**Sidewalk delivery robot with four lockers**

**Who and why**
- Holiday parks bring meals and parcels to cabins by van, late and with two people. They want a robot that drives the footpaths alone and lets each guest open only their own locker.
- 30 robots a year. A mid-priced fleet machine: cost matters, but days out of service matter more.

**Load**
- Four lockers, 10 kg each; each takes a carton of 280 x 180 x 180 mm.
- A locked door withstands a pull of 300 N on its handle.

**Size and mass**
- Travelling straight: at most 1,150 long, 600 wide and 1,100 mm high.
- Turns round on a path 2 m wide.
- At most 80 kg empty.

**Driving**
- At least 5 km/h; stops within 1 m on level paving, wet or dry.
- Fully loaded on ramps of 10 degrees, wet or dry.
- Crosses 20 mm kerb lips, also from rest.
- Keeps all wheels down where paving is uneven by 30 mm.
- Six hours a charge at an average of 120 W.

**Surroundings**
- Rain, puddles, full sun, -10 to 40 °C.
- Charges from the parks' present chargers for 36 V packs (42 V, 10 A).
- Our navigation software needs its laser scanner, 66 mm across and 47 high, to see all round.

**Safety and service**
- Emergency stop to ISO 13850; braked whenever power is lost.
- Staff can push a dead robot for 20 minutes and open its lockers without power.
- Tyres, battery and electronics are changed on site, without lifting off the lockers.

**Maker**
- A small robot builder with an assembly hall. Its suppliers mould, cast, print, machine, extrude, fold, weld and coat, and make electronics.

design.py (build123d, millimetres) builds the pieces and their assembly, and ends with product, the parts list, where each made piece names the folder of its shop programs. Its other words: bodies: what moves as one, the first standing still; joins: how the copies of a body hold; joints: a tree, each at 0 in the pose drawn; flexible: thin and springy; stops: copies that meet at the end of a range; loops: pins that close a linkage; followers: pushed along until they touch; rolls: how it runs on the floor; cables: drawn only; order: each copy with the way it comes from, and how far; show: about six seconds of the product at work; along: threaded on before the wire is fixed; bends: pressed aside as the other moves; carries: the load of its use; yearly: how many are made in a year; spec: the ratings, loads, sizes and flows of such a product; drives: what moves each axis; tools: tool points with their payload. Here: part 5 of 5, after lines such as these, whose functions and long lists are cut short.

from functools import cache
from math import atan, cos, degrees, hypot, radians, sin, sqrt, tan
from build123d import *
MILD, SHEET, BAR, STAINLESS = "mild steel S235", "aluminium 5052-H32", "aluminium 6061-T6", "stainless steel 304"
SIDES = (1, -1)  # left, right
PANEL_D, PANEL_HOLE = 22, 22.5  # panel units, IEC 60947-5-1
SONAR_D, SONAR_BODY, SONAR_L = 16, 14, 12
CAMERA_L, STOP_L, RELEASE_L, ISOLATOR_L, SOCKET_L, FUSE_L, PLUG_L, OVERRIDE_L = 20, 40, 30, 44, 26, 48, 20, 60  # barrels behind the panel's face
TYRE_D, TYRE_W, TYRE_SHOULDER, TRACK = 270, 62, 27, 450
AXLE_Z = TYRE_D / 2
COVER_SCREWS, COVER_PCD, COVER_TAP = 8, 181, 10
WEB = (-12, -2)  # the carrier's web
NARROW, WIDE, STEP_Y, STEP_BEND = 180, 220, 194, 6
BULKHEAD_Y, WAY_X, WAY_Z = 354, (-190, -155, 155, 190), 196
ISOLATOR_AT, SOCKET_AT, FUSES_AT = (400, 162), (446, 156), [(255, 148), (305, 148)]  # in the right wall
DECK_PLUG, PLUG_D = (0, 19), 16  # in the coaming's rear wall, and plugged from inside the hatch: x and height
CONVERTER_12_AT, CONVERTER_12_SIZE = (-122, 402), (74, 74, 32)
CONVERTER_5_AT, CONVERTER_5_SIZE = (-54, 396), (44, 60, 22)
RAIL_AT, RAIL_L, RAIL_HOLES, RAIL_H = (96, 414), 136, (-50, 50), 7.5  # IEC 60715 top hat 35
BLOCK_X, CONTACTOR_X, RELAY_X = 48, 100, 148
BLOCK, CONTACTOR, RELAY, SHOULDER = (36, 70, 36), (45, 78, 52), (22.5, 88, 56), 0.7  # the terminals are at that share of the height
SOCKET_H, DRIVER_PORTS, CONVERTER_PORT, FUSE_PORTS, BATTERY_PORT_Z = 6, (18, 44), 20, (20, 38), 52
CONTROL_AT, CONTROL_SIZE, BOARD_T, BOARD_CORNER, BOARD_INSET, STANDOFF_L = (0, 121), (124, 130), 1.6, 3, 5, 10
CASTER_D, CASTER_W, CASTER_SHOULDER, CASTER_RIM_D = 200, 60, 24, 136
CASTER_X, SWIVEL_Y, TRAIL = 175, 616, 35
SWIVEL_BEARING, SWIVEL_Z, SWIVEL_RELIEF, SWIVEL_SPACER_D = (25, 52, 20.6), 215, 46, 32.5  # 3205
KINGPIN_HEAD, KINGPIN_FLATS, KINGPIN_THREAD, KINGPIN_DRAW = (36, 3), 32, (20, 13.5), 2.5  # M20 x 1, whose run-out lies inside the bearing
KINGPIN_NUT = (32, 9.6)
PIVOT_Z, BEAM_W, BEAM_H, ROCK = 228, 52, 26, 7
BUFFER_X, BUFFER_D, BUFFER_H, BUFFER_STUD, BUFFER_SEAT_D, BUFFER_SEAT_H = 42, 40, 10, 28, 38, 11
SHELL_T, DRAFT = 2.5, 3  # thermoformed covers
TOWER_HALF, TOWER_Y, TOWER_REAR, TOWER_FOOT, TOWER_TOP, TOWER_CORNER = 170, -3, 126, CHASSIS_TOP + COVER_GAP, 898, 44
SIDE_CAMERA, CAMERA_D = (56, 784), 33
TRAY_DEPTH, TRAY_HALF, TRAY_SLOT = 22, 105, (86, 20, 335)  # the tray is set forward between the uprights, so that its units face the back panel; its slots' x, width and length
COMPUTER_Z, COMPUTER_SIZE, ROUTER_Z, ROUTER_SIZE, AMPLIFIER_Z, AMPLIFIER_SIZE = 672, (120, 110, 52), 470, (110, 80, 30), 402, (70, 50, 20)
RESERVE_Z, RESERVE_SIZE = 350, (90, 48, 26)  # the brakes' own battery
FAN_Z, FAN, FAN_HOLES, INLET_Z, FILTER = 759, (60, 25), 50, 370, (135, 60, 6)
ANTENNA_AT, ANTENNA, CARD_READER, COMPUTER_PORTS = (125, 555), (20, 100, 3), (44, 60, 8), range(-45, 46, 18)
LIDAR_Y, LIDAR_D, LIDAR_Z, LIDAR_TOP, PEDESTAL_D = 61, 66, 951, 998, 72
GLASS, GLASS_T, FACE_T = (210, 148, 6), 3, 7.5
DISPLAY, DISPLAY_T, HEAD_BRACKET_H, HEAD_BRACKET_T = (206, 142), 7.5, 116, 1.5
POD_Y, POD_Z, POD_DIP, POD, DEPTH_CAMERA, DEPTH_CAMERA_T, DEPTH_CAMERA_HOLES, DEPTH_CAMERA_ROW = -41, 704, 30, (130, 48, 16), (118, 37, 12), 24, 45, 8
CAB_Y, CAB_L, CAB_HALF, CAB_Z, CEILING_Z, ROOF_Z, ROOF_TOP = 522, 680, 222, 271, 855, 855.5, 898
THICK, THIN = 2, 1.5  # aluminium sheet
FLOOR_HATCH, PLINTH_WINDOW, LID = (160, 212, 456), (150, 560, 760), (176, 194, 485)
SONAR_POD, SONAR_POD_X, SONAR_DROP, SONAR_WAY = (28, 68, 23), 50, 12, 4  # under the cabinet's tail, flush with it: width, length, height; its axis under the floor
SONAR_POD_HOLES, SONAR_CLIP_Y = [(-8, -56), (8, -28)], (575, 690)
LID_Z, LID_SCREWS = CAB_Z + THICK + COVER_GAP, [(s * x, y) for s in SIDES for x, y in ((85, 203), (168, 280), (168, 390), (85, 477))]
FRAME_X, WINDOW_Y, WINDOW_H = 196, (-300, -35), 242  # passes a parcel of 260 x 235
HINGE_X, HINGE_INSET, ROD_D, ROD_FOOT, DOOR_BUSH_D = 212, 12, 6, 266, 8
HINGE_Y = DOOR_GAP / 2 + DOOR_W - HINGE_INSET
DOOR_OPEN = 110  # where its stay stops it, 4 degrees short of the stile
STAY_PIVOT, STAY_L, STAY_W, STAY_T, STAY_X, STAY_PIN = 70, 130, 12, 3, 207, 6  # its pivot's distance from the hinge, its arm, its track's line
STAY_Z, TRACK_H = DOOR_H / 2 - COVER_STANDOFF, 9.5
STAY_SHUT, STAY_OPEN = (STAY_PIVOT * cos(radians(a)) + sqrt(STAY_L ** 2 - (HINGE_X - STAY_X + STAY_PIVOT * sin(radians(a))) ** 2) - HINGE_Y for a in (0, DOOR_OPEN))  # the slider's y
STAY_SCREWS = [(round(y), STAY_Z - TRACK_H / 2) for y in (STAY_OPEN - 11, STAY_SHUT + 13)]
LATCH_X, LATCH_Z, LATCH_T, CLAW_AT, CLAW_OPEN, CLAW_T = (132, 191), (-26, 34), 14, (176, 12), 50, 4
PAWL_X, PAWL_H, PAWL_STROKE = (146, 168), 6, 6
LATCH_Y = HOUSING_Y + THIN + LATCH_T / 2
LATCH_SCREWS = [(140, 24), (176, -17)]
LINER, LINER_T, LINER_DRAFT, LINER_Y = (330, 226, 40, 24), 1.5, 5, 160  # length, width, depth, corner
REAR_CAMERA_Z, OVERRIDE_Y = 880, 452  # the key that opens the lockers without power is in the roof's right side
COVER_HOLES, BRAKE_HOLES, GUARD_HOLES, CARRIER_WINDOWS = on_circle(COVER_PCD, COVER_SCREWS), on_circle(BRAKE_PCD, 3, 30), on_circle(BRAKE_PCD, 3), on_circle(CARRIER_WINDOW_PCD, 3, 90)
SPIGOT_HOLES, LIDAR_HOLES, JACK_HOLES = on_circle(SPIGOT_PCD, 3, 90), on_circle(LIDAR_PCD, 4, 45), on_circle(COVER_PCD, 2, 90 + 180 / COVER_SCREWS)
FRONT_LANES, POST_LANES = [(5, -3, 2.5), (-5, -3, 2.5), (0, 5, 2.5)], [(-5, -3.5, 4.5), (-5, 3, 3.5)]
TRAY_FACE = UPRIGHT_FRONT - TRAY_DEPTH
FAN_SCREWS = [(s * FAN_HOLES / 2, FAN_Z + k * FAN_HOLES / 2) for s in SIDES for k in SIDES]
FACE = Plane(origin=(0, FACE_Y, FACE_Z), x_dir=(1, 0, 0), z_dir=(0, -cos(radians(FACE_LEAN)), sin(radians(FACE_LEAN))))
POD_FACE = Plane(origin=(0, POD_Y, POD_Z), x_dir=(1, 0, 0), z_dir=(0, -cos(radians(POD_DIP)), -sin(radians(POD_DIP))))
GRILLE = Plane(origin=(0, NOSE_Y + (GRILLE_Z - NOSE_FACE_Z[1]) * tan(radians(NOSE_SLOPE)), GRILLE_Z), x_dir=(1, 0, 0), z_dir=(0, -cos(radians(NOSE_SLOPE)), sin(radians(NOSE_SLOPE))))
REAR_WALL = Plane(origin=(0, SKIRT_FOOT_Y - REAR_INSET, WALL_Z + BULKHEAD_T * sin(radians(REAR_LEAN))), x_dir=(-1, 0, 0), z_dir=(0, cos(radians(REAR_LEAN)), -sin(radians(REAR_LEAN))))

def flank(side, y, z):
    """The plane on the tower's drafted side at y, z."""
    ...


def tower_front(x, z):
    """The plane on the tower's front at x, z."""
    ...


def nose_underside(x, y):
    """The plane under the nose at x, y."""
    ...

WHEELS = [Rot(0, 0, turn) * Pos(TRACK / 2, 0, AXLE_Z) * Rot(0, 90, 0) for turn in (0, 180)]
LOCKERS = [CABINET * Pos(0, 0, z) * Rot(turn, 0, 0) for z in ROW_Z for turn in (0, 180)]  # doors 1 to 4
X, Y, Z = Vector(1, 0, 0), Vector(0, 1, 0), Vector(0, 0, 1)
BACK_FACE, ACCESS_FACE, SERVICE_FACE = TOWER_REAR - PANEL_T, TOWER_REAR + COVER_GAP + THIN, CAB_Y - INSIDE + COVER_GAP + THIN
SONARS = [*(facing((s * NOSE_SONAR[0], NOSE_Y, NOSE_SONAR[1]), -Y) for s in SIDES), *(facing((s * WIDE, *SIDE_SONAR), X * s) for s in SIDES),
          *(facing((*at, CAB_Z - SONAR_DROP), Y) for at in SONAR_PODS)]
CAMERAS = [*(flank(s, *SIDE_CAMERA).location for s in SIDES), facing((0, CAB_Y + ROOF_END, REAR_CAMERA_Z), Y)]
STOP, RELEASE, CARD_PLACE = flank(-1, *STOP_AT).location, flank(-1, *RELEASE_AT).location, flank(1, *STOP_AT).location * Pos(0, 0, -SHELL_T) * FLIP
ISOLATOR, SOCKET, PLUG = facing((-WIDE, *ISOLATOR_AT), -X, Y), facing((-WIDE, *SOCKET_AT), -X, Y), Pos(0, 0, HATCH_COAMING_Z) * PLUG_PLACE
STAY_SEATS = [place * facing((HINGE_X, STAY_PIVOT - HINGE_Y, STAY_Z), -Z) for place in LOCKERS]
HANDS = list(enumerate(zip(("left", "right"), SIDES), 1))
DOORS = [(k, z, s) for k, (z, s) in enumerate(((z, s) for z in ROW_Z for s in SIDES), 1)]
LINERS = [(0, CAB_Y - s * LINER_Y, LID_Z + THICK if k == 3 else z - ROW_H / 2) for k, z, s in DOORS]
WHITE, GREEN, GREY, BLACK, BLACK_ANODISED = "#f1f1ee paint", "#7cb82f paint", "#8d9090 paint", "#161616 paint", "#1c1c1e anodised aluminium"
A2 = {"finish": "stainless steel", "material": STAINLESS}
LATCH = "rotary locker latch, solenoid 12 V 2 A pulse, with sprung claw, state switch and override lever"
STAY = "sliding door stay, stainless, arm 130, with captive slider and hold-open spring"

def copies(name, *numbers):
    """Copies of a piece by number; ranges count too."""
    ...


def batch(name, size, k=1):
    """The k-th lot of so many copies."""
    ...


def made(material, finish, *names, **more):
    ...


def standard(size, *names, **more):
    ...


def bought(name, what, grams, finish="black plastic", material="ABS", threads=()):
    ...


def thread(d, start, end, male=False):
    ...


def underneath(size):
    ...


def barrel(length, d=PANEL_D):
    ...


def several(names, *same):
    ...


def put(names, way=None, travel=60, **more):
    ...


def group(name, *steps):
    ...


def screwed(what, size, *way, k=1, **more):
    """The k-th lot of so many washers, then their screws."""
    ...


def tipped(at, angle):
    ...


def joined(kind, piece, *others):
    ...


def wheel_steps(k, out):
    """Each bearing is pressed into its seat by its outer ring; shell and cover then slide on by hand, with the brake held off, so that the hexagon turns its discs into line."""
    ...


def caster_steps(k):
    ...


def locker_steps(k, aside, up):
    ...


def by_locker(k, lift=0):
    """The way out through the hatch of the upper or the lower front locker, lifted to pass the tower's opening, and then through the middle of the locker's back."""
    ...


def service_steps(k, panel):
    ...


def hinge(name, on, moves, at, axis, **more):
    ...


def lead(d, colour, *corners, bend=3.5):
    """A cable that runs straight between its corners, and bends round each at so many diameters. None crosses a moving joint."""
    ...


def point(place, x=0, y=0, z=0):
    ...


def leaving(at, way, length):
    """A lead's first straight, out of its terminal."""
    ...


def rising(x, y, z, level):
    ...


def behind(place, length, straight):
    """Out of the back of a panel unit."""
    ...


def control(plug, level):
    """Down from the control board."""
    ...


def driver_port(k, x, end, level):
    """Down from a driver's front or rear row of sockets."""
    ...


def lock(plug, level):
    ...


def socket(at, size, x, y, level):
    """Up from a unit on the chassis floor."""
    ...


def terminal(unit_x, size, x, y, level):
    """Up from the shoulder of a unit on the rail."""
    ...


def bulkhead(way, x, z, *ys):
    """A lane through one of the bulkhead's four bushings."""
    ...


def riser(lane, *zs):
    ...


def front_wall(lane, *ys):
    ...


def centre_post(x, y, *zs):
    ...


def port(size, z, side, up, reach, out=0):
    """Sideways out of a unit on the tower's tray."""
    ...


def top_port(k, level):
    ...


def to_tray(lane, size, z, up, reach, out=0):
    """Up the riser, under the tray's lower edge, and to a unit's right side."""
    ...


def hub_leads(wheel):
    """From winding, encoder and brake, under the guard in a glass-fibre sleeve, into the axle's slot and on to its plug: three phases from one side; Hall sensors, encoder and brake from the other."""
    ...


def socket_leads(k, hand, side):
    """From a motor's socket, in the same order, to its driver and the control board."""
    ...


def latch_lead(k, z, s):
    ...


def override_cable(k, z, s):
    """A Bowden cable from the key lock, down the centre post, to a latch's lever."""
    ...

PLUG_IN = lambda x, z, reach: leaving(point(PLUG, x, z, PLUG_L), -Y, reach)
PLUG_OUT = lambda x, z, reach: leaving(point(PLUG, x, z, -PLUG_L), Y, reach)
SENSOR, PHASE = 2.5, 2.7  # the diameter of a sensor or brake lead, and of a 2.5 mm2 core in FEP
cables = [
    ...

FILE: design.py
    lead(3.5, "blue", *socket(CONVERTER_5_AT, CONVERTER_5_SIZE, 0, -CONVERTER_PORT, WAY_Z - 4.5), *bulkhead(1, 4.5, -4.5, 372, 250), (-148, 208, 175), (-50, 208, 175), *control("5 V", 175)[::-1]),
    lead(SENSOR, "black", *terminal(RELAY_X, RELAY, -7, 36, 182), *terminal(CONTACTOR_X, CONTACTOR, 19, 36, 182)[::-1]),
    lead(SENSOR, "yellow", *leaving(point(SOCKET, 6, 0, -SOCKET_L), X, 25), (SOCKET_L + 25 - WIDE, SOCKET_AT[0] + 6, 190), *terminal(RELAY_X, RELAY, -7, 42, 190)[::-1]),
    lead(4, "grey", *terminal(RELAY_X, RELAY, 4, 28, WAY_Z - 4), *bulkhead(3, -4, -4, RAIL_AT[1] + 28, 250), (170, 205, 176), (60, 205, 176), *control("relay", 176)[::-1]),
    lead(4, "yellow", *terminal(RELAY_X, RELAY, 4, 38, WAY_Z + 4), *bulkhead(3, -4, 4, RAIL_AT[1] + 38, 250), (150, 190, 204), (150, 26, 204), *riser(5, 204, 380), (-112, 50, 460), *behind(STOP, STOP_L, 16)[::-1]),
    *(lead(3, "purple", *control(f"{hand} driver", 170), *driver_port(k - 1, -s * DRIVER_PORTS[0], 1, 170)[::-1]) for k, (hand, s) in HANDS),
    *(cable for k, (hand, s) in HANDS for cable in hub_leads(WHEELS[k - 1]) + socket_leads(k - 1, hand, s)),

    *(lead(SENSOR, "grey", *behind(SONARS[k - 1], SONAR_L, 9.5), *front_wall(k - 1, -52, 0), *control(f"{hand} nose", 153 + 3 * k)[::-1]) for k, (hand, s) in HANDS),
    *(lead(SENSOR, "grey", *behind(SONARS[k + 1], SONAR_L, 9.5), (s * 199, 250, 212), (s * 164, 195, 212), (s * 164, 141, 178), *control(f"{hand} flank", 178)[::-1]) for k, (hand, s) in HANDS),
    *(lead(SENSOR, "grey", *PLUG_IN(s * 5, 4, 24), (s * 30, 412, 217), (s * 186, 412, 217), *bulkhead(way, s * 4, 5, 385, 250), (s * 158, 195, 196), (s * 158, 155, 181), *control(f"{hand} rear", 181)[::-1])
      for (k, (hand, s)), way in zip(HANDS, (3, 0))),

    lead(5, "black", *control("computer", 172), *riser(0, 172), *to_tray(0, COMPUTER_SIZE, COMPUTER_Z, 0, 30)),
    lead(3, "black", *control("router", 178), *riser(2, 178), *to_tray(2, ROUTER_SIZE, ROUTER_Z, -15, 20)),
    lead(3, "black", *control("amplifier", 190), *riser(1, 190), *to_tray(1, AMPLIFIER_SIZE, AMPLIFIER_Z, 3, 34)),
    lead(3, "black", *control("lidar", 182), *riser(9, 182, 700), *rising(-2.5, LIDAR_Y - 4, LIDAR_Z, 830)[::-1]),
    lead(3, "black", *control("display", 186), *riser(8, 186, 660), (-20, 40, 715), point(FACE.location, -20, -72, -52), *leaving(point(FACE.location, -20, -36, -FACE_T - DISPLAY_T - 5), -FACE.y_dir, 12)[::-1]),
    lead(SENSOR, "black", *control("fan", 194), *riser(3, 194, FAN_Z), *leaving((-FAN[0] / 2, BACK_FACE - FAN[1] / 2, FAN_Z), -X, 40)[::-1]),
    lead(4, "grey", *control("release", 166), *riser(4, 166), *to_tray(4, RESERVE_SIZE, RESERVE_Z, -3, 18)),
    lead(4, "grey", *port(RESERVE_SIZE, RESERVE_Z, -1, 3, 35), (-TRAY_SLOT[0], TRAY_FACE + RESERVE_SIZE[2] / 2, 382), (-TRAY_SLOT[0], 48, 410), (-120, 46, 470), *behind(RELEASE, RELEASE_L, 16)[::-1]),
    lead(SENSOR, "black", point(GRILLE.location), point(GRILLE.location, z=-10.5), *front_wall(2, -58, 10), *riser(7, 198), *to_tray(7, AMPLIFIER_SIZE, AMPLIFIER_Z, -3, 22, -4)),
    lead(3, "black", *port(COMPUTER_SIZE, COMPUTER_Z, 1, -30, 14), *port(AMPLIFIER_SIZE, AMPLIFIER_Z, 1, 0, 45)[::-1]),
    lead(5, "blue", *port(COMPUTER_SIZE, COMPUTER_Z, 1, 0, 30), *port(ROUTER_SIZE, ROUTER_Z, 1, -15, 35)[::-1]),
    *(lead(2, "black", *port(ROUTER_SIZE, ROUTER_Z, s, 15, 25), (s * TRAY_SLOT[0], 50, ROUTER_Z + 15), *rising(s * ANTENNA_AT[0], TOWER_Y + SHELL_T + 1.5, ANTENNA_AT[1] - ANTENNA[1] / 2, ROUTER_Z)[::-1]) for s in SIDES),
    *(lead(3.5, "black", *top_port(k, SIDE_CAMERA[1]), *behind(place, CAMERA_L, 50)[::-1]) for k, place in ((5, CAMERAS[0]), (0, CAMERAS[1]))),
    lead(3.5, "black", *top_port(4, 755), (60, 50, 755), (125, 58, 755), *behind(CARD_PLACE, -CARD_READER[2], -30)[::-1]),
    lead(6, "black", *top_port(3, 780), *rising(1, LIDAR_Y + 1.5, LIDAR_Z, 840)[::-1]),
    lead(4.5, "black", *top_port(2, 770), point(FACE.location, -9, -72, -52), *leaving(point(FACE.location, -9, -36, -FACE_T - DISPLAY_T - 5), -FACE.y_dir, 12)[::-1]),
    lead(4, "black", *top_port(1, 756), *leaving(point(POD_FACE.location, 0, DEPTH_CAMERA_ROW, -DEPTH_CAMERA_T), -POD_FACE.z_dir, 30)[::-1]),

    lead(4.5, "purple", *PLUG_IN(3, -3, 40), (-40, 400, 210), (-186, 400, 210), *bulkhead(0, 4, 4, 372, 250), (-168, 203, 160), (-20, 203, 160), *control("cabinet", 160)[::-1]),
    lead(3.5, "black", *PLUG_IN(-3, -3, 16), (-40, 424, 208), (-194, 424, 208), *bulkhead(0, -4, -4, 390, 250), (-150, 190, 204), (-150, 26, 204), *riser(6, 204), *to_tray(6, COMPUTER_SIZE, COMPUTER_Z, -30, 18)),
    lead(4.5, "purple", *PLUG_OUT(3, -3, 30), *centre_post(*POST_LANES[0][:2], PLUG.position.Z - 8, 891), *lock("bus", 891)[::-1]),
    lead(3.5, "black", *PLUG_OUT(-3, -3, 45), *centre_post(*POST_LANES[1][:2], PLUG.position.Z - 3, 872), (100, CAB_Y + 80, REAR_CAMERA_Z), *behind(CAMERAS[2], CAMERA_L, 60)[::-1]),
    *(lead(SENSOR, "grey", *PLUG_OUT(s * 4, 4, 12), (s * SONAR_POD_X, SONAR_CLIP_Y[0] - 25, CAB_Z - SONAR_DROP), point(SONARS[k + 3], z=-SONAR_L)) for k, (_, s) in HANDS),
    *(latch_lead(*door) for door in DOORS),
    *(override_cable(*door) for door in DOORS),
]

OUT_OF_FACE, OUT_OF_POD, OUT_OF_GRILLE, UNDER_NOSE, LEANING = FACE.z_dir, POD_FACE.z_dir, GRILLE.z_dir, nose_underside(0, 0).z_dir, tower_front(0, TOWER_TOP).z_dir
LEFT, RIGHT = flank(1, 0, 0).z_dir, flank(-1, 0, 0).z_dir

product = {
    "name": "Four-locker sidewalk delivery robot",
    "yearly": 30,
    "pieces": {
        **made(MILD, WHITE, "Chassis floor", "Left side", "Right side", "Front wall", "Rear wall", "Bulkhead", "Chassis top", "Riser collar", "Crossmember", "Axle clamp", "Spine", "Pivot bracket", "Battery tray"),
        **made(MILD, GREY, "Fork leg"),
        **made("structural steel S355", GREY, "Fork crown"),
        **made("alloy steel 42CrMo4", "zinc steel", "Drive axle", "Kingpin"),
        **made(STAINLESS, "stainless steel", "Pivot pin", "Swivel spacer", "Wheel spacer", "Caster axle", "Battery strap", "Hinge rod", "Striker", "Striker foot"),
        **made(BAR, BLACK_ANODISED, "Wheel shell", "Wheel cover", "Rocker beam"),
        **made(BAR, "#1f6fb5 anodised aluminium", "Cap ring"),
        **made(BAR, "aluminium", "Stator carrier", "Buffer seat"),
        **made(BAR, BLACK, "Cabinet post"),
        **made(BAR, GREEN, "Roof post"),
        **made(BAR, WHITE, "Pedestal"),
        **made("aluminium 6063-T6", "aluminium", "Upright"),
        **made(SHEET, BLACK, "Deck", "Deck tail"),
        **made(SHEET, WHITE, "Tower back", "Fan panel", "Inlet panel"),
        **made(SHEET, "#55585a paint", "Bezel"),
        **made(SHEET, "aluminium", "Tower top", "Equipment tray", "Head bracket"),
        **made(SHEET, "anodised aluminium", "Drive plate", "Tower base"),
        **made(SHEET, GREEN, "Cabinet floor", "Plinth", "Hatch coaming", "Shelf", "Ceiling", "End wall", "Service wall", "Service lid", "Divider", "Door frame", "Door coaming", "Back frame", "Latch housing", "Door", "Roof", "Hatch lid", "Back panel"),
        **made("ASA", "#f1f1ee plastic", "Nose", "Tower shell", "Shell boss"),
        **made("PA12", WHITE, "Left head", "Right head", "Grille rim", "Vent hood"),
        **made("PA12", GREY, "Louvre", "Fork cap"),
        **made("PA12", "black plastic", "Handle", "Vent cover", "Sonar pod", "Lead guard"),
        **made("acetal (POM)", "#242424 plastic", "Hub cap"),
        **made("PC", "black plastic", "Reader panel"),
        **made("PC", "#0a0c10 plastic", "Face glass"),
        **made("PP", "light grey plastic", "Liner"),
        **made("foam", "black rubber", "Deck gasket", "Plate gasket", "Hatch gasket", "Foot gasket", "Access gasket", "Service gasket", "Battery pad"),  # closed-cell EPDM
        **made("FR4", "green", "Control board", "Lock board"),

        **bought("Tyre", "solid scooter tyre 270 x 62, foam filled", 1200, "black rubber", "rubber NR"),
        **bought("Stator", "frameless outer-rotor motor 36 V 300 W, 13 N m rated, 28 N m peak, 27 slots and 30 poles, with Hall sensors", 1600, "copper", "electrical steel M270-35A"),
        **bought("Magnet ring", "permanent-magnet rotor ring, 30 poles, magnets N42SH 2 thick on 4 of iron, of the frameless kit", 520, "steel", MILD),
        **bought("Brake body", "spring-applied twin-disc brake 12 V 10 W, 24 N m", 660, "blackened steel", MILD, [thread(4, (*at, WEB[1]), (*at, WEB[1] + 9)) for at in BRAKE_HOLES]),
        **bought("Brake disc", "spring-applied twin-disc brake 12 V 10 W, 24 N m", 80, "dark grey plastic", "phenolic laminate"),
        **bought("Encoder head", "magnetic encoder read head 5 V, 4096 counts", 6),
        **bought("Encoder ring", "magnetic encoder ring 48 x 60", 20, "blackened steel", "stainless steel 430"),
        **bought("Motor plug", "keyed hub connector, plug 14 across, 3 poles 25 A and 9 poles 2 A, IP66", 10, material="PA6"),
        **bought("Motor socket", "keyed hub connector, push-on socket 18 across, 3 poles 25 A and 9 poles 2 A, IP66", 12, "black rubber", "TPU"),
        **bought("Lip seal", "radial shaft seal 17 x 35 x 5", 6, "black rubber", "rubber NBR"),
        **bought("End cap", "sealing end cap 35 x 4", 6, "black rubber", "rubber NBR"),
        **bought("Shim", "shim washer DIN 988 17 x 24, 0.3 to 0.7", 1, "steel", MILD),
        **bought("Key", "parallel key DIN 6885 A 6 x 6 x 14", 4, "steel", "steel C45"),
        **standard("BEARING 6203", "Wheel bearing inner", "Wheel bearing outer"),
        **standard("BEARING 6201", "Caster bearing inner", "Caster bearing outer"),
        **bought("Swivel bearing inner", "double-row ball bearing 3205-2RS", 60, "steel", "bearing steel 100Cr6"),
        **bought("Swivel bearing outer", "double-row ball bearing 3205-2RS", 120, "steel", "bearing steel 100Cr6"),
        **bought("Kingpin nut", "slotted locknut M20 x 1 with nylon insert", 26, "zinc steel", MILD, [thread(KINGPIN_THREAD[0], (0, 0, 0), (0, 0, KINGPIN_NUT[1]))]),
        **bought("Caster rim", "caster wheel 200 x 60 for 6201 bearings, 150 kg", 380, "#20242c plastic", "PA6"),
        **bought("Caster tyre", "caster wheel 200 x 60 for 6201 bearings, 150 kg", 720, "black rubber", "rubber NR"),
        **bought("Pivot bush", "flanged wrapped bush ISO 3547 16 x 18 x 17, tinned steel back, PTFE lined, 250 MPa static", 7.5, "steel", MILD),
        **bought("Hinge bush", "flanged polymer bush 6 x 8 x 5", 0.3, "dark grey plastic", "acetal (POM)"),
        **bought("Buffer", "polyurethane rubber buffer 40 x 10, 92 Shore A, with stud M8 x 28", 42, "black rubber", "TPU", [thread(8, (0, 0, 0), (0, 0, -BUFFER_STUD), True)]),
        **bought("Cable bushing", "nylon cable bushing for a 25 hole", 1, material="PA6"),
        **bought("Nose grommet", "slit EPDM grommet for a 25 hole and three cables", 3, "black rubber", "rubber EPDM"),
        **bought("Tower grommet", "slit EPDM grommet for a 25 hole and ten cables", 3, "black rubber", "rubber EPDM"),
        **bought("Post grommet", "slit EPDM grommet for a 25 hole and two cables", 3, "black rubber", "rubber EPDM"),
        **bought("Vent membrane", "vent membrane 25 on a self-adhesive polyester ring, IP67", 0.2, "white plastic", "PET"),
        **bought("Drain valve", "EPDM duckbill drain for an 8 hole", 0.5, "black rubber", "rubber EPDM"),
        **bought("Cable clip", "self-adhesive nylon cable clip", 1, material="PA6"),
        **bought("Air filter", "washable filter mat", 3, "black rubber", "foam"),
        **bought("Lidar bushing", "split nylon cable bushing for a 16 hole", 0.5, material="PA6"),
        **bought("Axle grommet", "EPDM grommet for a 20 hole and a 17 shaft", 1, "black rubber", "rubber EPDM"),
        **bought("Sonar grommet", "EPDM grommet for an 8 hole and a 3 cable", 0.3, "black rubber", "rubber EPDM"),
        **bought("Battery", "lithium battery 36 V 35 Ah with protection board, thermistor and carrying strap", 7400, "#1c5fc0 plastic", "PVC"),
        **bought("Brake battery", "NiMH standby battery 12 V 0.7 Ah with trickle charger and 3 A fuse", 170, "grey plastic"),
        **bought("Main fuse", "panel fuse holder 10 x 38, double-D, IP67, with a slotted cap and 32 A 80 V DC fuse", 45, threads=barrel(FUSE_L)),
        **bought("Charge fuse", "panel fuse holder 10 x 38, double-D, IP67, with a slotted cap and 12 A 80 V DC fuse", 45, threads=barrel(FUSE_L)),
        **bought("Isolator", "key-operated battery isolator switch 48 V 50 A, double-D", 70, "#c0281e plastic", threads=barrel(ISOLATOR_L)),
        **bought("Charge socket", "charge socket 42 V 10 A with cap and a break contact of 1 A that its plug opens, double-D, IP67", 30, threads=barrel(SOCKET_L)),
        **bought("Rail", "DIN rail 35 x 7.5", 45, "zinc steel", MILD),
        **bought("Distribution block", "two-pole distribution block 60 A with two fused ways of 7.5 A and rail clip", 90, "grey plastic", "PA6 V0"),
        **bought("Contactor", "DC contactor 48 V 50 A with precharge, coil 12 V 3 W, with rail clip", 240, material="PA6 V0"),
        **bought("Safety relay", "two-channel safety relay 12 V 2 W with rail clip", 150, "#e8c21a plastic", "PA6 V0"),
        **bought("Motor driver", "field-oriented motor driver 36 V, 12 A rated, 25 A peak, CAN, with a torque-off input", 280, BLACK_ANODISED, BAR),
        **bought("Converter 12 V", "DC converter 36 V to 12 V 15 A", 280, "aluminium", BAR, underneath(CONVERTER_12_SIZE)),
        **bought("Converter 5 V", "DC converter 36 V to 5 V 5 A", 80, "aluminium", BAR, underneath(CONVERTER_5_SIZE)),
        **bought("Deck plug", "sealed bulkhead connector M16 with its plug, 14 poles 3 A, IP67", 35, threads=barrel(PLUG_L, PLUG_D)),
        **bought("Plug nut", "knurled panel nut M16 x 1.5", 1, material="PA6", threads=[thread(PLUG_D, (0, 0, 0), (0, 0, -4))]),
        **bought("Sonar", "ultrasonic sensor 5 V 0.1 W, IP67", 6, "#3a3a3a plastic"),
        **bought("Speaker", "waterproof speaker 4 ohm 5 W", 45),
        **bought("Computer", "embedded computer 12 V 25 W with inertial unit, Ethernet, USB 3 and CAN", 650, BLACK_ANODISED, BAR),
        **bought("Router", "mobile-network router 12 V 4 W with eSIM", 220, "aluminium", BAR),
        **bought("Amplifier", "audio amplifier 5 V 5 W", 50),
        **bought("Antenna", "adhesive LTE antenna", 10),
        **bought("Fan", "fan 60 x 25, 12 V 2 W, IP55", 60, threads=[thread(4, (x, z - FAN_Z, 0), (x, z - FAN_Z, FAN[1])) for x, z in FAN_SCREWS]),
        **bought("Lidar", "360 degree lidar 12 V 7 W, Ethernet", 270, "#101214 plastic", BAR, [thread(3, (*at, 0), (*at, 8)) for at in LIDAR_HOLES]),
        **bought("Depth camera", "stereo depth camera 5 V 2.5 W, USB 3, IP65", 110, "#26221f plastic", BAR, [thread(3, (s * DEPTH_CAMERA_HOLES / 2, DEPTH_CAMERA_ROW, -DEPTH_CAMERA_T), (s * DEPTH_CAMERA_HOLES / 2, DEPTH_CAMERA_ROW, 7 - DEPTH_CAMERA_T)) for s in SIDES]),
        **bought("Camera", "fisheye camera 5 V 1 W, USB, IP67", 25, threads=barrel(CAMERA_L)),
        **bought("Display", "9 inch display 12 V 6 W with its USB driver board", 320, "#07090c plastic", "glass"),
        **bought("Card reader", "NFC reader 5 V 0.5 W, USB", 20),
        **bought("Stop button", "two-channel emergency stop button 22 mm", 50, "#c0281e plastic", threads=barrel(STOP_L)),
        **bought("Release button", "two-pole brake release key switch 22 mm, 5 A, with spring return and locating pin, IP65", 40, "stainless steel", STAINLESS, barrel(RELEASE_L)),
        **bought("Override lock", "key lock 22 mm, double-D, that pulls four Bowden cables, IP65", 90, "stainless steel", "zinc", barrel(OVERRIDE_L)),
        **bought("Panel nut", "knurled panel nut M22 x 1.5", 2, material="PA6", threads=[thread(PANEL_D, (0, 0, 0), (0, 0, -5))]),
        **bought("Corner bracket", "corner bracket 40 x 40 for slot 6", 25, "aluminium", "aluminium A380"),
        **bought("T-nut", "T-slot nut M4 for slot 6, with spring ball", 3, "zinc steel", MILD, [thread(4, (0, 0, -0.4), (0, 0, -5.2))]),
        **bought("Latch case", LATCH, 130, "zinc steel", MILD, [thread(4, (x, -LATCH_T / 2, z), (x, 9 - LATCH_T / 2, z)) for x, z in LATCH_SCREWS]),
        **bought("Latch claw", LATCH, 9, "steel", STAINLESS),
        **bought("Latch pawl", LATCH, 4, "steel", "stainless steel 430"),
        **bought("Stay arm", STAY, 40, "stainless steel", STAINLESS),
        **bought("Stay track", STAY, 60, "stainless steel", STAINLESS, [thread(4, (FRAME_X, y, z - STAY_Z), (FRAME_X + 7, y, z - STAY_Z)) for y, z in STAY_SCREWS]),
        "Stay leaf": {"bought": STAY, "grams": 0.5, "finish": "stainless steel", "material": "stainless spring steel 301", "flexible": True},
        **several(["Door seal", "Hatch seal"], "clip-on EPDM bulb seal for a 2 mm edge, joined to a ring", 60, "black rubber", "rubber EPDM"),
        **bought("Tower seal", "clip-on EPDM edge seal for 2 mm sheet", 35, "black rubber", "rubber EPDM"),
        **bought("Roof seal", "clip-on EPDM sponge edge seal for 1.5 mm sheet, joined to a ring", 25, "black rubber", "foam"),
        **bought("Back seal", "self-adhesive EPDM foam tape 10 x 6", 20, "black rubber", "foam"),
        **bought("Head seal", "self-adhesive EPDM foam tape 3 x 2", 2, "black rubber", "foam"),
        **bought("Striker stud", "capacitor-discharge weld stud M5 x 16, AlMg3", 0.9, "aluminium", SHEET, [thread(5, (0, 0, 0.8), (0, 0, 16), True)]),
        **bought("Board post", "capacitor-discharge weld bush M3, 6 x 10", 1.8, "steel", MILD, [thread(3, (0, 0, STANDOFF_L), (0, 0, 3))]),
        **several(["Strap stud", "Driver stud"], "capacitor-discharge weld stud M4 x 8", 0.8, "steel", MILD, [thread(4, (0, 0, 0.8), (0, 0, 8), True)]),
        **bought("Rail stud", "capacitor-discharge weld stud M4 x 6", 0.6, "steel", MILD, [thread(4, (0, 0, 0.8), (0, 0, 6), True)]),
        **bought("Top stud", "capacitor-discharge weld stud M6 x 16, stainless", 3.4, "stainless steel", STAINLESS, [thread(6, (0, 0, 0.8), (0, 0, 16), True)]),
        **several(["Driver nut", "Strap nut", "Rail nut"], "serrated flange nut M4", 1.2, "stainless steel", STAINLESS, [thread(4, (0, 0, 0), (0, 0, 4.5))]),
        **bought("Striker washer", "large washer ISO 7093, 5.3 x 15 x 1.2", 1.5, "stainless steel", STAINLESS),
        **bought("Striker nut", "flange locknut M5, DIN 6926", 2.2, "stainless steel", STAINLESS, [thread(5, (0, 0, 0), (0, 0, 7.1))]),
        **bought("Buffer nut", "flange locknut M8, DIN 6926", 8, "stainless steel", STAINLESS, [thread(8, (0, 0, 0), (0, 0, 11.1))]),
        **several(["Lid screw", "Back screw", "Housing screw", "Latch screw", "Service screw", "Access screw"], "security button head screw M4 x 8, pin-hex socket, A2", 1.1, "stainless steel", STAINLESS,
                  [thread(4, (0, 0, 0), (0, 0, -8), True)]),
        **bought("Roof screw", "security button head screw M5 x 12, pin-hex socket, A2", 2.4, "stainless steel", STAINLESS, [thread(5, (0, 0, 0), (0, 0, -12), True)]),
        **several(["Deck nut", "Base nut"], "flange locknut M6, DIN 6926", 4, "stainless steel", STAINLESS, [thread(6, (0, 0, 0), (0, 0, 9.1))]),
        **several(["Plate washer", "Unit washer", "Track washer", "Lid washer", "Back washer", "Pod washer", "Service washer", "Access washer"], "bonded seal washer M4 with NBR lip", 0.3, "stainless steel", STAINLESS),
        **bought("Camera washer", "bonded seal washer M3 with NBR lip", 0.2, "stainless steel", STAINLESS),
        **several(["Handle washer", "Roof washer"], "bonded seal washer M5 with NBR lip", 0.4, "stainless steel", STAINLESS),
        **several(["Clamp washer", "Cabinet washer"], "bonded seal washer M8 with NBR lip", 1, "stainless steel", STAINLESS),
        **several(["Grille washer", "Head washer"], "washer 4.3 x 12 with an EPDM ring on its face", 1, "stainless steel", STAINLESS),
        **bought("Nose washer", "washer 5.3 x 15 with an EPDM ring on its face", 1.6, "stainless steel", STAINLESS),
        **several(["Grille sleeve", "Head sleeve"], "compression limiter 4.3 x 6 x 2.5", 0.3, "stainless steel", STAINLESS),
        **bought("Nose sleeve", "compression limiter 5.3 x 8 x 2.5", 0.6, "stainless steel", STAINLESS),
        **bought("Deck spacer", "large washer ISO 7093, 8.4 x 24 x 2", 6, "stainless steel", STAINLESS),
        **bought("Rod clip", "push-on retaining washer 6", 0.3, "stainless steel", "stainless spring steel 301"),

        # Threadlocker cracks ASA and ABS: the screws that touch them go in dry, and lock by a nylon patch
        **standard("ISO7380 M4x8 nylon patch", "Shell screw", "Equipment screw", **A2),
        **standard("ISO7380 M4x10 nylon patch", "Grille screw", "Head screw", **A2),
        **standard("ISO7380 M4x12 nylon patch", "Fan screw", **A2),
        **standard("ISO7380 M5x12 nylon patch", "Nose screw", **A2),
        **standard("ISO4762 M3x10 nylon patch", "Encoder screw", "Guard screw", **A2),
        # The others are set with medium threadlocker; the axle clamps' at 20 N m, which grips each axle with about 90 N m
        **standard("ISO4762 M3x6", "Bracket screw", "Board screw", **A2),
        **standard("ISO4762 M3x8", "Camera screw", **A2),
        **standard("ISO4762 M3x30", "Lidar screw", **A2),
        **standard("ISO4762 M4x12", "Pedestal screw", **A2),
        **standard("ISO4762 M4x16", "Brake screw", **A2),
        **standard("ISO4762 M8x35", "Clamp screw", **A2),
        **standard("ISO7380 M4x6", "Stay screw", **A2),
        **standard("ISO7380 M4x8", "Unit screw", "Foot screw", "Tray screw", "Frame screw", "Track screw", "Plate screw", "Hood screw", "Pod screw", **A2),
        **standard("ISO7380 M4x10", "Corner screw", **A2),
        **standard("ISO7380 M4x12", "Cover screw", **A2),
        **standard("ISO7380 M5x10", "Handle screw", **A2),

        **standard("ISO7380 M5x16", "Upright screw", **A2),
        **standard("ISO7380 M6x16", "Caster screw", **A2),
        **standard("ISO7380 M8x16", "Cabinet screw", **A2),
        **standard("ISO10642 M5x16", "Base screw", **A2),
        **standard("ISO7040 M12", "Locknut"),
        **standard("ISO7089 M4", "Corner washer", "Tray washer", "Frame washer", "Stay washer", **A2),
        **standard("ISO7089 M12", "Washer"),
        **standard("CLINCH M4", "Housing nut", "Tray nut"),
        **standard("CLINCH M5", "Apron nut"),
        **standard("STANDOFF M3x10", "Standoff"),
        **standard("STANDOFF M4x6", "Plate standoff", "Lid standoff", "Back standoff", "Stay standoff", "Service standoff", "Access standoff"),
        **standard("INSERT M3x4", "Bracket insert"),
        **standard("INSERT M4x6", "Grille insert", "Boss insert", "Head insert", "Hood insert", "Pod insert"),
        **standard("INSERT M5x8", "Handle insert"),
        **standard("ORING 14x1.5", "Camera ring"),
        **standard("ORING 22x2", "Lidar ring"),
        **standard("ORING 38x2.5", "Spigot ring"),
    },
    "bodies": {
        "chassis": ["Chassis floor-1"],
        **{f"{hand} wheel": [*(f"{name}-{k}" for name in ("Wheel shell", "Wheel cover", "Tyre", "Magnet ring", "Brake disc", "Encoder ring", "Lip seal", "End cap", "Hub cap", "Cap ring")),
                             *batch("Wheel bearing outer", 2, k), *batch("Cover screw", COVER_SCREWS, k)] for k, (hand, _) in HANDS},
        "rocker": ["Rocker beam-1", *batch("Pivot bush", 2), *batch("Swivel bearing outer", 2)],
        **{f"{hand} fork": [*(f"{name}-{k}" for name in ("Fork crown", "Kingpin", "Swivel spacer", "Swivel bearing inner", "Kingpin nut", "Caster axle")),
                            *(copy for name in ("Fork leg", "Caster bearing inner", "Wheel spacer", "Caster screw", "Fork cap") for copy in batch(name, 2, k))] for k, (hand, _) in HANDS},
        **{f"{hand} caster wheel": [f"Caster rim-{k}", f"Caster tyre-{k}", *batch("Caster bearing outer", 2, k)] for k, (hand, _) in HANDS},
        **{f"door {k}": [*(f"{name}-{k}" for name in ("Door", "Handle", "Striker", "Striker foot", "Stay standoff", "Stay washer", "Stay screw")),
                         *(copy for name in ("Hinge bush", "Handle insert", "Handle washer", "Handle screw", "Striker stud", "Striker washer", "Striker nut") for copy in batch(name, 2, k))] for k, _, _ in DOORS},
        **{f"claw {k}": [f"Latch claw-{k}"] for k, _, _ in DOORS},
        **{f"pawl {k}": [f"Latch pawl-{k}"] for k, _, _ in DOORS},
        **{f"stay {k}": [f"Stay arm-{k}"] for k, _, _ in DOORS},
    },
    "joins": [
        # The chassis is MIG welded in a jig, watertight all round
        *joined("weld", "Chassis floor-1", "Left side-1", "Right side-1", "Front wall-1", "Rear wall-1", "Bulkhead-1", "Crossmember-1", "Spine-1", "Battery tray-1", *batch("Strap stud", 4), *batch("Rail stud", 2)),
        *joined("weld", "Chassis top-1", "Left side-1", "Right side-1", "Front wall-1", "Rear wall-1", "Bulkhead-1", "Riser collar-1", *batch("Top stud", 14), *batch("Driver stud", 4), *batch("Board post", 4)),
        *(join for side in ("Left side-1", "Right side-1") for join in joined("weld", side, "Front wall-1", "Rear wall-1", "Bulkhead-1", "Crossmember-1")),
        *joined("weld", "Spine-1", "Bulkhead-1", "Rear wall-1", "Pivot bracket-1"),
        *(join for clamp in batch("Axle clamp", 2) for join in joined("weld", clamp, "Chassis floor-1", "Crossmember-1")),
        *joined("weld", "Deck-1", "Deck tail-1", *copies("Cabinet post", 1, 2, 4, 5)), *joined("weld", "Deck tail-1", *copies("Cabinet post", 3, 6)),
        # The cabinet is spot welded on its flanges, and TIG stitched round its frames and ceiling. Seam sealer, which is left undrawn, shuts its corners and the roof's
        *(join for wall in ("Service wall-1", "End wall-1") for join in joined("weld", wall, "Cabinet floor-1", "Shelf-1", "Ceiling-1", "Back frame-1", *batch("Door frame", 2))),
        *joined("weld", "Cabinet floor-1", "Plinth-1", "Divider-2", "Door frame-2"), ["Plinth-1", "Hatch coaming-1", "weld"],
        *joined("weld", "Shelf-1", *batch("Divider", 2), *batch("Door frame", 2)),
        *joined("weld", "Ceiling-1", "Divider-1", "Door frame-1"), *([f"Divider-{k}", f"Door frame-{k}", "weld"] for k in (1, 2)),
        *joined("weld", "Back frame-1", "Cabinet floor-1", "Shelf-1", "Ceiling-1", *batch("Divider", 2)),
        *joined("weld", "Roof-1", *batch("Roof post", 4)),
        *joined("press", "Chassis floor-1", *batch("Plate standoff", 8)),
        *joined("press", "Front wall-1", *batch("Apron nut", 4), "Nose grommet-1"),
        *joined("press", "Bulkhead-1", *batch("Cable bushing", 4)),
        *joined("press", "Cabinet floor-1", "Post grommet-1", *batch("Lid standoff", 8)),
        *joined("press", "Ceiling-1", "Cable bushing-6", *batch("Standoff", 4)),
        *joined("press", "Back frame-1", *batch("Back standoff", 16)),
        *joined("press", "Service wall-1", *batch("Service standoff", 16)), *joined("press", "Tower back-1", *batch("Access standoff", 16)),
        ["Riser collar-1", "Tower grommet-1", "press"], ["Chassis top-1", "Cable bushing-7", "press"], ["Drive plate-1", "Drain valve-1", "press"], ["Shelf-1", "Cable bushing-5", "press"], ["Tower top-1", "Lidar bushing-1", "press"],
        ["Left side-1", "Axle grommet-1", "press"], ["Right side-1", "Axle grommet-2", "press"], *joined("press", "Plinth-1", *batch("Sonar grommet", 2)),
        # Bearings that are pressed into aluminium also take retaining compound, which holds them when it is hot
        *joined("press", "Rocker beam-1", *batch("Pivot bush", 2), *batch("Swivel bearing outer", 2)),
        *joined("press", "Grille rim-1", *batch("Grille insert", 2)),
        *joined("press", "Equipment tray-1", *batch("Tray nut", 8)),
        *(join for k in (1, 2) for join in (*joined("press", f"Vent hood-{k}", *batch("Hood insert", 2, k)), *joined("press", f"Sonar pod-{k}", *batch("Pod insert", 2, k)))),
        *(join for k, (hand, _) in HANDS for join in joined("press", f"{hand.title()} head-1", *copies("Head insert", k, k + 2), *batch("Bracket insert", 2, k))),
        *([f"Shell boss-{k}", f"Boss insert-{k}", "press"] for k in range(1, 9)),
        *([f"Fork leg-{k}", f"Fork cap-{k}", "glue"] for k in range(1, 5)),  # on adhesive tape: prised off to change a wheel
        *joined("clamp", "Rail-1", "Distribution block-1", "Contactor-1", "Safety relay-1"),
        ["Hatch coaming-1", "Hatch seal-1", "clamp"], ["Tower back-1", "Tower seal-1", "clamp"], ["Ceiling-1", "Roof seal-1", "clamp"],
        *joined("glue", "Nose-1", "Speaker-1", *batch("Sonar", 2)),
        *joined("glue", "Left side-1", "Sonar-3", "Vent cover-1", "Vent membrane-1"),
        *joined("glue", "Right side-1", "Sonar-4", "Vent cover-2", "Vent membrane-2"),
        ["Sonar pod-1", "Sonar-5", "glue"], ["Sonar pod-2", "Sonar-6", "glue"], *joined("glue", "Cabinet floor-1", *batch("Cable clip", 4)),
        *joined("glue", "Tower shell-1", *batch("Shell boss", 8), *batch("Antenna", 2), "Reader panel-1", "Card reader-1"),
        *joined("glue", "Left head-1", "Right head-1", "Face glass-1", "Bezel-1", "Head seal-1"),  # glass and bezel: elastic MS polymer in their beds, on primer; the lands stay dry
        *joined("glue", "Right head-1", "Face glass-1", "Bezel-1", "Head seal-1"),
        ["Grille rim-1", "Louvre-1", "glue"], ["Battery tray-1", "Battery pad-1", "glue"], ["Chassis top-1", "Foot gasket-1", "glue"], ["Back frame-1", "Back seal-1", "glue"],
        *(join for k, _ in HANDS for join in (
            [f"Drive axle-{k}", f"Stator carrier-{k}", "press"], [f"Axle clamp-{k}", f"Drive axle-{k}", "clamp"],
            [f"Drive axle-{k}", f"Motor plug-{k}", "glue"], [f"Motor plug-{k}", f"Motor socket-{k}", "press"],
            *joined("press", f"Wheel shell-{k}", f"Wheel bearing outer-{2 * k}", f"Cap ring-{k}", f"End cap-{k}", f"Tyre-{k}"),
            *joined("press", f"Wheel cover-{k}", f"Wheel bearing outer-{2 * k - 1}", f"Lip seal-{k}"),
            [f"Stator carrier-{k}", f"Stator-{k}", "glue"], [f"Wheel shell-{k}", f"Magnet ring-{k}", "glue"], [f"Wheel cover-{k}", f"Encoder ring-{k}", "glue"],
            [f"Wheel shell-{k}", f"Wheel cover-{k}", "glue"],  # flange sealant; the screws hold it
            *joined("press", f"Caster rim-{k}", *batch("Caster bearing outer", 2, k)),
            *joined("weld", f"Fork crown-{k}", *batch("Fork leg", 2, k)),
            [f"Hinge rod-{k}", f"Rod clip-{k}", "press"])),
        *(join for k, _, _ in DOORS for join in (
            *joined("press", f"Door-{k}", f"Stay standoff-{k}", *batch("Hinge bush", 2, k)),
            *joined("weld", f"Door-{k}", *batch("Striker stud", 2, k)), [f"Striker foot-{k}", f"Striker-{k}", "weld"],
            *joined("press", f"Handle-{k}", *batch("Handle insert", 2, k)),
            *joined("press", f"Latch housing-{k}", *batch("Housing nut", 2, k)),
            [f"Door frame-{(k + 1) // 2}", f"Door coaming-{k}", "weld"], [f"Door coaming-{k}", f"Door seal-{k}", "clamp"],
            [f"Liner-{k}", {3: "Hatch lid-1", 4: "Cabinet floor-1"}.get(k, "Shelf-1"), "rests"])),
    ],
    "joints": [
        *(hinge(f"{hand} drive", "chassis", f"{hand} wheel", (s * TRACK / 2, 0, AXLE_Z), X) for _, (hand, s) in HANDS),
        hinge("rocker", "chassis", "rocker", (0, SWIVEL_Y, PIVOT_Z), Y, range=[-ROCK, ROCK]),
        *(hinge(f"{hand} swivel", "rocker", f"{hand} fork", (s * CASTER_X, SWIVEL_Y, SWIVEL_Z + SWIVEL_BEARING[2] / 2), Z) for _, (hand, s) in HANDS),
        *(hinge(f"{hand} caster", f"{hand} fork", f"{hand} caster wheel", (s * CASTER_X, SWIVEL_Y + TRAIL, CASTER_D / 2), X) for _, (hand, s) in HANDS),
        *({"name": f"latch {k}", "type": "slide", "on": "chassis", "moves": f"pawl {k}", "at": list(point(LOCKERS[k - 1], sum(PAWL_X) / 2, LATCH_Y, CLAW_AT[1] - PAWL_H / 2)), "axis": list(-X), "range": [0, PAWL_STROKE]}
          for k, _, _ in DOORS),
        *(hinge(f"claw {k}", "chassis", f"claw {k}", point(LOCKERS[k - 1], CLAW_AT[0], LATCH_Y, CLAW_AT[1]), Y * -s, range=[0, CLAW_OPEN]) for k, _, s in DOORS),
        *(hinge(f"door {k}", "chassis", f"door {k}", (HINGE_X, CAB_Y - s * HINGE_Y, z), Z * -s, range=[0, DOOR_OPEN], after={f"latch {k}": PAWL_STROKE}) for k, z, s in DOORS),
        *(hinge(f"stay {k}", f"door {k}", f"stay {k}", STAY_SEATS[k - 1].position, Z) for k, _, _ in DOORS),
    ],
    "loops": [{"between": ["chassis", f"stay {k}"], "type": "slot", "at": list(point(LOCKERS[k - 1], STAY_X, STAY_SHUT, STAY_Z)), "axis": list(Z), "along": list(Y)} for k, _, _ in DOORS],
    "followers": [{"joint": f"claw {k}", "between": [f"Latch claw-{k}", f"Striker-{k}"], "toward": 1} for k, _, _ in DOORS],
    "bends": [[f"Stay leaf-{k}", f"Stay arm-{k}"] for k, _, _ in DOORS],
    "stops": [
        *({"joint": "rocker", "at": s * ROCK, "between": ["Rocker beam-1", f"Buffer-{k}"]} for k, (_, s) in HANDS),
        *(stop for k, _, _ in DOORS for stop in ({"joint": f"door {k}", "at": 0, "between": [f"Door-{k}", f"Door seal-{k}"]}, {"joint": f"door {k}", "at": DOOR_OPEN, "between": [f"Stay arm-{k}", f"Stay track-{k}"]})),
    ],
    # The brakes' torque would hold 112 kg on 10 degrees 1.9 times over, but grip sets the limit, for the drive tyres carry only 42% of that weight. On wet paving (0.5) the loaded robot holds
    # 7 degrees nose up and 4.5 across; 10 nose up need dry paving (0.8). Its mapped routes and its inertial unit must keep it within these
    "drives": [
        *({"joint": f"{hand} drive", "by": [f"Stator-{k}", f"Magnet ring-{k}"], "rated": 13, "peak": 28, "speed": 708, "brake": True} for k, (hand, _) in HANDS),
        # A latch's solenoid draws its pawl back; a spring returns it
        *({"joint": f"latch {k}", "by": [f"Latch case-{k}", f"Latch pawl-{k}"], "rated": 20, "peak": 30, "speed": 60} for k, _, _ in DOORS),
    ],
    "rolls": {"along": [0, -1, 0], "wheels": [wheel for k, (hand, _) in HANDS for wheel in ([f"{hand} drive", f"Tyre-{k}"], [f"{hand} caster", f"Caster tyre-{k}"])]},
    "tools": [{"on": f"Liner-{k}", "at": [x, y, z + LINER_T], "payload_kg": 10} for k, (x, y, z) in enumerate(LINERS, 1)],
    "carries": [{"on": ["Shelf-1"], "newtons": 200}, {"on": ["Cabinet floor-1"], "newtons": 200}],
    "cables": cables,
    "order": [
        put("Chassis floor-1"), put(batch("Plate standoff", 8), Z), put(batch("Strap stud", 4) + batch("Rail stud", 2), Z), put("Crossmember-1", -Z), put(batch("Axle clamp", 2), Z), put("Battery tray-1", Z), put("Bulkhead-1", Z), put("Spine-1", Z),
        put("Rear wall-1", REAR_WALL.y_dir, 120), put("Pivot bracket-1", Z),
        group("front wall", put("Front wall-1"), put(batch("Apron nut", 4), -UNDER_NOSE)), put("@front wall", -Y), put("Left side-1", X), put("Right side-1", -X),
        group("chassis top", put("Chassis top-1"), put("Riser collar-1", Z), put(batch("Top stud", 14), Z), put(batch("Driver stud", 4) + batch("Board post", 4), -Z)), put("@chassis top", Z),
        put("Nose grommet-1", path=[[0, 120, 0], [0, 0, -100]]), put("Tower grommet-1", Z), put("Cable bushing-7", path=[[0, 0, -30], [0, 80, 0], [0, 0, -120]]),
        *(put(f"Vent membrane-{k}", path=[[-70 * s, 0, 0], [0, -60, 0], [0, 0, -120]]) for k, (_, s) in HANDS),
        put(batch("Cable bushing", 2), path=[[0, -40, 0], [70, 0, 0], [0, 0, 80]]), put(batch("Cable bushing", 2, 2), path=[[0, -40, 0], [-70, 0, 0], [0, 0, 80]]),
        put("Vent cover-1", X), put("Vent cover-2", -X), put("Sonar-3", X), put("Sonar-4", -X),
        *(step for k, (_, s) in HANDS for step in wheel_steps(k, X * s)),
        group("rocker", put("Rocker beam-1"), put("Pivot bush-1", Y), put("Pivot bush-2", -Y), *caster_steps(1), *caster_steps(2)),
        put(batch("Buffer seat", 2), Z), put(batch("Buffer", 2), Z), put(batch("Buffer nut", 2), -Z), put("@rocker", Z, 260), put("Pivot pin-1", Y, 100), put("Washer-1", -Y, 30), put("Locknut-1", -Y, 30),
        put(["Isolator-1", "Charge socket-1", "Main fuse-1", "Charge fuse-1"], -X), put(copies("Panel nut", range(6, 10)), path=[[70, 0, 0], [0, 0, 100]]),
        put(batch("Motor driver", 2), -Z, 130), put(batch("Driver nut", 4), -Z, 130), put("Control board-1", -Z, 130), put(batch("Board screw", 4), -Z, 130),
        put(["Converter 12 V-1", "Converter 5 V-1"], Z, 120), *screwed("Unit", 4, -Z), put("Rail-1", Z, 120), put(batch("Rail nut", 2), Z, 120), put(["Distribution block-1", "Contactor-1", "Safety relay-1"], Z, 120),
        group("tray", put("Equipment tray-1"), put(batch("Tray nut", 8), -Y)),
        group("tower frame", put("Tower base-1"), put(batch("Upright", 2), Z), put(batch("Base screw", 4), -Z),
              put(copies("T-nut", 1, 4, 7, 10), Z, 660), put(copies("T-nut", 2, 5, 8, 11), Z, 660), put(copies("T-nut", 3, 6, 9, 12), Z, 660),
              put(batch("Corner bracket", 2), -Y), put(batch("Foot screw", 2), Z), *screwed("Corner", 2, -Y), put("Tower top-1", Z), put("Lidar bushing-1", -Z), put(batch("Upright screw", 4), Z),
              put("@tray", -Y), *screwed("Tray", 4, -Y)),
        put("Foot gasket-1", Z), put("@tower frame", Z), put(batch("Base nut", 6), Z),
        group("head", put("Left head-1"), put("Right head-1", -X, 20), put(batch("Head insert", 2), Y), put(batch("Head insert", 2, 2), -LEANING), put(batch("Bracket insert", 4), -OUT_OF_FACE), put("Face glass-1", OUT_OF_FACE), put("Bezel-1", OUT_OF_FACE),
              put("Display-1", -OUT_OF_FACE, 130), put("Head bracket-1", -OUT_OF_FACE, 130), put(batch("Bracket screw", 4), -OUT_OF_FACE), put("Camera ring-1", OUT_OF_POD), put("Depth camera-1", OUT_OF_POD), *screwed("Camera", 2, -OUT_OF_POD), put("Head seal-1", Y, 140)),
        group("tower shell", put("Tower shell-1"), put(batch("Shell boss", 8), Y), put(batch("Boss insert", 8), Y), put(batch("Antenna", 2), Y, 140), put("Reader panel-1", LEFT), put("Card reader-1", path=[[-30, 0, 0], [0, 120, 0]]),
              put("@head", -Y, 140), put(batch("Head sleeve", 2), Y, 140), put(batch("Head sleeve", 2, 2), -LEANING, 140), *screwed("Head", 2, Y, 140), *screwed("Head", 2, -LEANING, 140, k=2),
              put("Camera-1", LEFT), put(["Camera-2", "Stop button-1", "Release button-1"], RIGHT), put("Panel nut-1", path=[list(LEFT * -50), [0, 120, 0]]), put(copies("Panel nut", 2, 4, 5), path=[list(RIGHT * -60), [0, 120, 0]])),
        put("@tower shell", path=[[0, 0, 3], [0, -220, 0]]), put("Spigot ring-1", Z),
        group("lidar", put("Pedestal-1"), put("Lidar ring-1", Z), put("Lidar-1", Z), put(batch("Lidar screw", 4), -Z)), put("@lidar", Z), put(batch("Pedestal screw", 3), path=[[0, 0, -40], [0, 120, 0]]),
        *(group(f"hood {k}", put(f"Vent hood-{k}"), put(batch("Hood insert", 2, k), -Y)) for k in (1, 2)),
        group("fan panel", put("Fan panel-1"), put("Fan-1", -Y), put(batch("Fan screw", 4), Y), put("Air filter-2", Y), put("@hood 2", Y), put(batch("Hood screw", 2, 2), -Y)),
        group("inlet panel", put("Inlet panel-1"), put("Air filter-1", Y), put("@hood 1", Y), put(batch("Hood screw", 2), -Y)),
        group("tower back", put("Tower back-1"), put(batch("Access standoff", 16), -Y), put("Tower seal-1", Z, 700)),
        put("@tower back", path=[[0, 35, 0], [0, 0, 15], [0, 100, 0]]), *screwed("Frame", 6, Y), put(batch("Shell screw", 8), Y),
        group("grille", put("Grille rim-1"), put(batch("Grille insert", 2), -OUT_OF_GRILLE), put("Louvre-1", OUT_OF_GRILLE)),
        group("nose", put("Nose-1"), put("Speaker-1", OUT_OF_GRILLE), put("@grille", OUT_OF_GRILLE), put(batch("Grille sleeve", 2), -OUT_OF_GRILLE), *screwed("Grille", 2, -OUT_OF_GRILLE), put(batch("Sonar", 2), -Y)),
        put("@nose", -Y, 160), put(batch("Nose sleeve", 4), UNDER_NOSE), *screwed("Nose", 4, UNDER_NOSE),
        put("Battery pad-1", Z, 120), put("Battery-1", Z, 120), put(batch("Battery strap", 2), Z, 140), put(batch("Strap nut", 4), Z, 120),
        group("deck", put("Deck-1"), put("Deck tail-1", Z), put(batch("Cabinet post", 6), Z)),
        put("Deck gasket-1", Z), put(batch("Deck spacer", 12), Z), put("@deck", Z), put(batch("Deck nut", 8), Z),
        *(group(f"door frame {k}", put(f"Door frame-{k}"), put(batch("Door coaming", 2, k), X)) for k in (1, 2)),
        group("back frame", put("Back frame-1"), put(batch("Back standoff", 16), X)),
        group("service wall", put("Service wall-1"), put(batch("Service standoff", 16), -Y)),
        group("roof", put("Roof-1"), put(batch("Roof post", 4), -Z), put("Camera-3", Y), put("Panel nut-3", path=[[0, -40, 0], [0, 0, -60]]),
              put("Override lock-1", -X, 80), put("Panel nut-10", path=[[80, 0, 0], [0, 0, -60]])),
        *(group(f"pod {k}", put(f"Sonar pod-{k}"), put(batch("Pod insert", 2, k), Z), put(f"Sonar-{k + 4}", Y)) for k in (1, 2)),
        group("cabinet", put("Cabinet floor-1"), put(batch("Lid standoff", 8), -Z), put("Plinth-1", -Z), put("Hatch coaming-1", -Z), put("Divider-2", Z), put("@door frame 2", Z), put("Shelf-1", Z), put("Divider-1", Z), put("@door frame 1", Z),
              put("@back frame", -X), put("@service wall", -Y), put("End wall-1", Y), put("Ceiling-1", Z), put(batch("Standoff", 4), -Z),
              put("Hatch seal-1", -Z), put("Deck plug-1", -Y), put("Plug nut-1", Y), put(batch("Sonar grommet", 2), path=[[0, -15, 0], [0, 0, -40]]), put("@pod 1", -Z), put("@pod 2", -Z), *screwed("Pod", 4, path=[[0, 0, 60], [0, -40, 0], [-420, 0, 0]]), put(batch("Cable clip", 4), -Z),
              put(["Post grommet-1", "Cable bushing-5"], path=[[0, 0, 5], [0, 120, 0], [0, 0, 55], [120, 0, 0]]), put("Cable bushing-6", Z),
              *(step for k, _, s in DOORS for step in locker_steps(k, Y * -s, Z * s)),
              *(put(f"@door {k}", X, aside={f"Latch claw-{k}": [0, 0, 7 * s]}) for k, _, s in DOORS), put(batch("Hinge rod", 2), Z, 640), put(batch("Rod clip", 2), Z),
              *(step for k, _, s in DOORS for step in screwed("Track", 2, k=k, path=[[-40, 0, 0], [0, 0, -40 * s], [-420, 0, 0]])),
              put("Lock board-1", Z), put(batch("Board screw", 4, 2), Z), put("Roof seal-1", Z), put("@roof", Z), *screwed("Roof", 4, -Z)),
        put("@cabinet", Z), *screwed("Cabinet", 6, Z),
        # The tower's units go in as they come out in service: through the front lockers, with the cabinet in its place
        *(put(f"{name}-1", path=by_locker(k, lift)) for name, k, lift in (("Computer", 1, 20), ("Router", 2, -20), ("Brake battery", 2, 20), ("Amplifier", 2, 0))),
        put(batch("Equipment screw", 2), path=by_locker(1)), put(copies("Equipment screw", range(3, 9)), path=by_locker(2)), *service_steps(1, "@fan panel"), *service_steps(2, "@inlet panel"),
        # The deck plug is mated through the hatch, and every lead to board and drivers through the open belly
        group("drive plate", put("Drive plate-1"), put("Drain valve-1", Z)), put("Plate gasket-1", -Z), put("@drive plate", -Z), *screwed("Plate", 8, -Z),
        # In service, the lid and the liners come out through the doors
        *(put(name, turn=tipped((0, LID[2], LID_Z + THICK), -35), path=[[0, 0, 40], [-440, 0, 0]]) for name in ("Hatch gasket-1", "Hatch lid-1")), *screwed("Lid", 8, path=[[0, 0, 60], [0, 20, 0], [-440, 0, 0]]),
        put(batch("Liner", 4), path=[[0, 0, 30], [-420, 0, 0]]), put("Back seal-1", -X), put("Back panel-1", -X), *screwed("Back", 16, -X),
    ],
    "show": [
        {"move": {"roll": 900}, "seconds": 1.2},
        {"move": {"latch 1": PAWL_STROKE, "latch 4": PAWL_STROKE}, "seconds": 0.2},
        {"move": {"door 1": 105, "door 4": 105}, "seconds": 0.8},
        {"move": {"door 1": 0, "door 4": 0}, "seconds": 0.6},
        {"move": {"latch 1": 0, "latch 4": 0, "latch 2": PAWL_STROKE, "latch 3": PAWL_STROKE}, "seconds": 0.2},
        {"move": {"door 2": 105, "door 3": 105}, "seconds": 0.8},
        {"move": {"door 2": 0, "door 3": 0}, "seconds": 0.6},
        {"move": {"latch 2": 0, "latch 3": 0}, "seconds": 0.2},
        {"move": {"left swivel": 180, "right swivel": -180}, "seconds": 0.5},
        {"move": {"roll": 0}, "seconds": 1.2},
    ],
    "spec": {"size": [1004, 526, 998], "grams": 60000, "volts": 36, "watts": 120, "run_hours": 6},
}
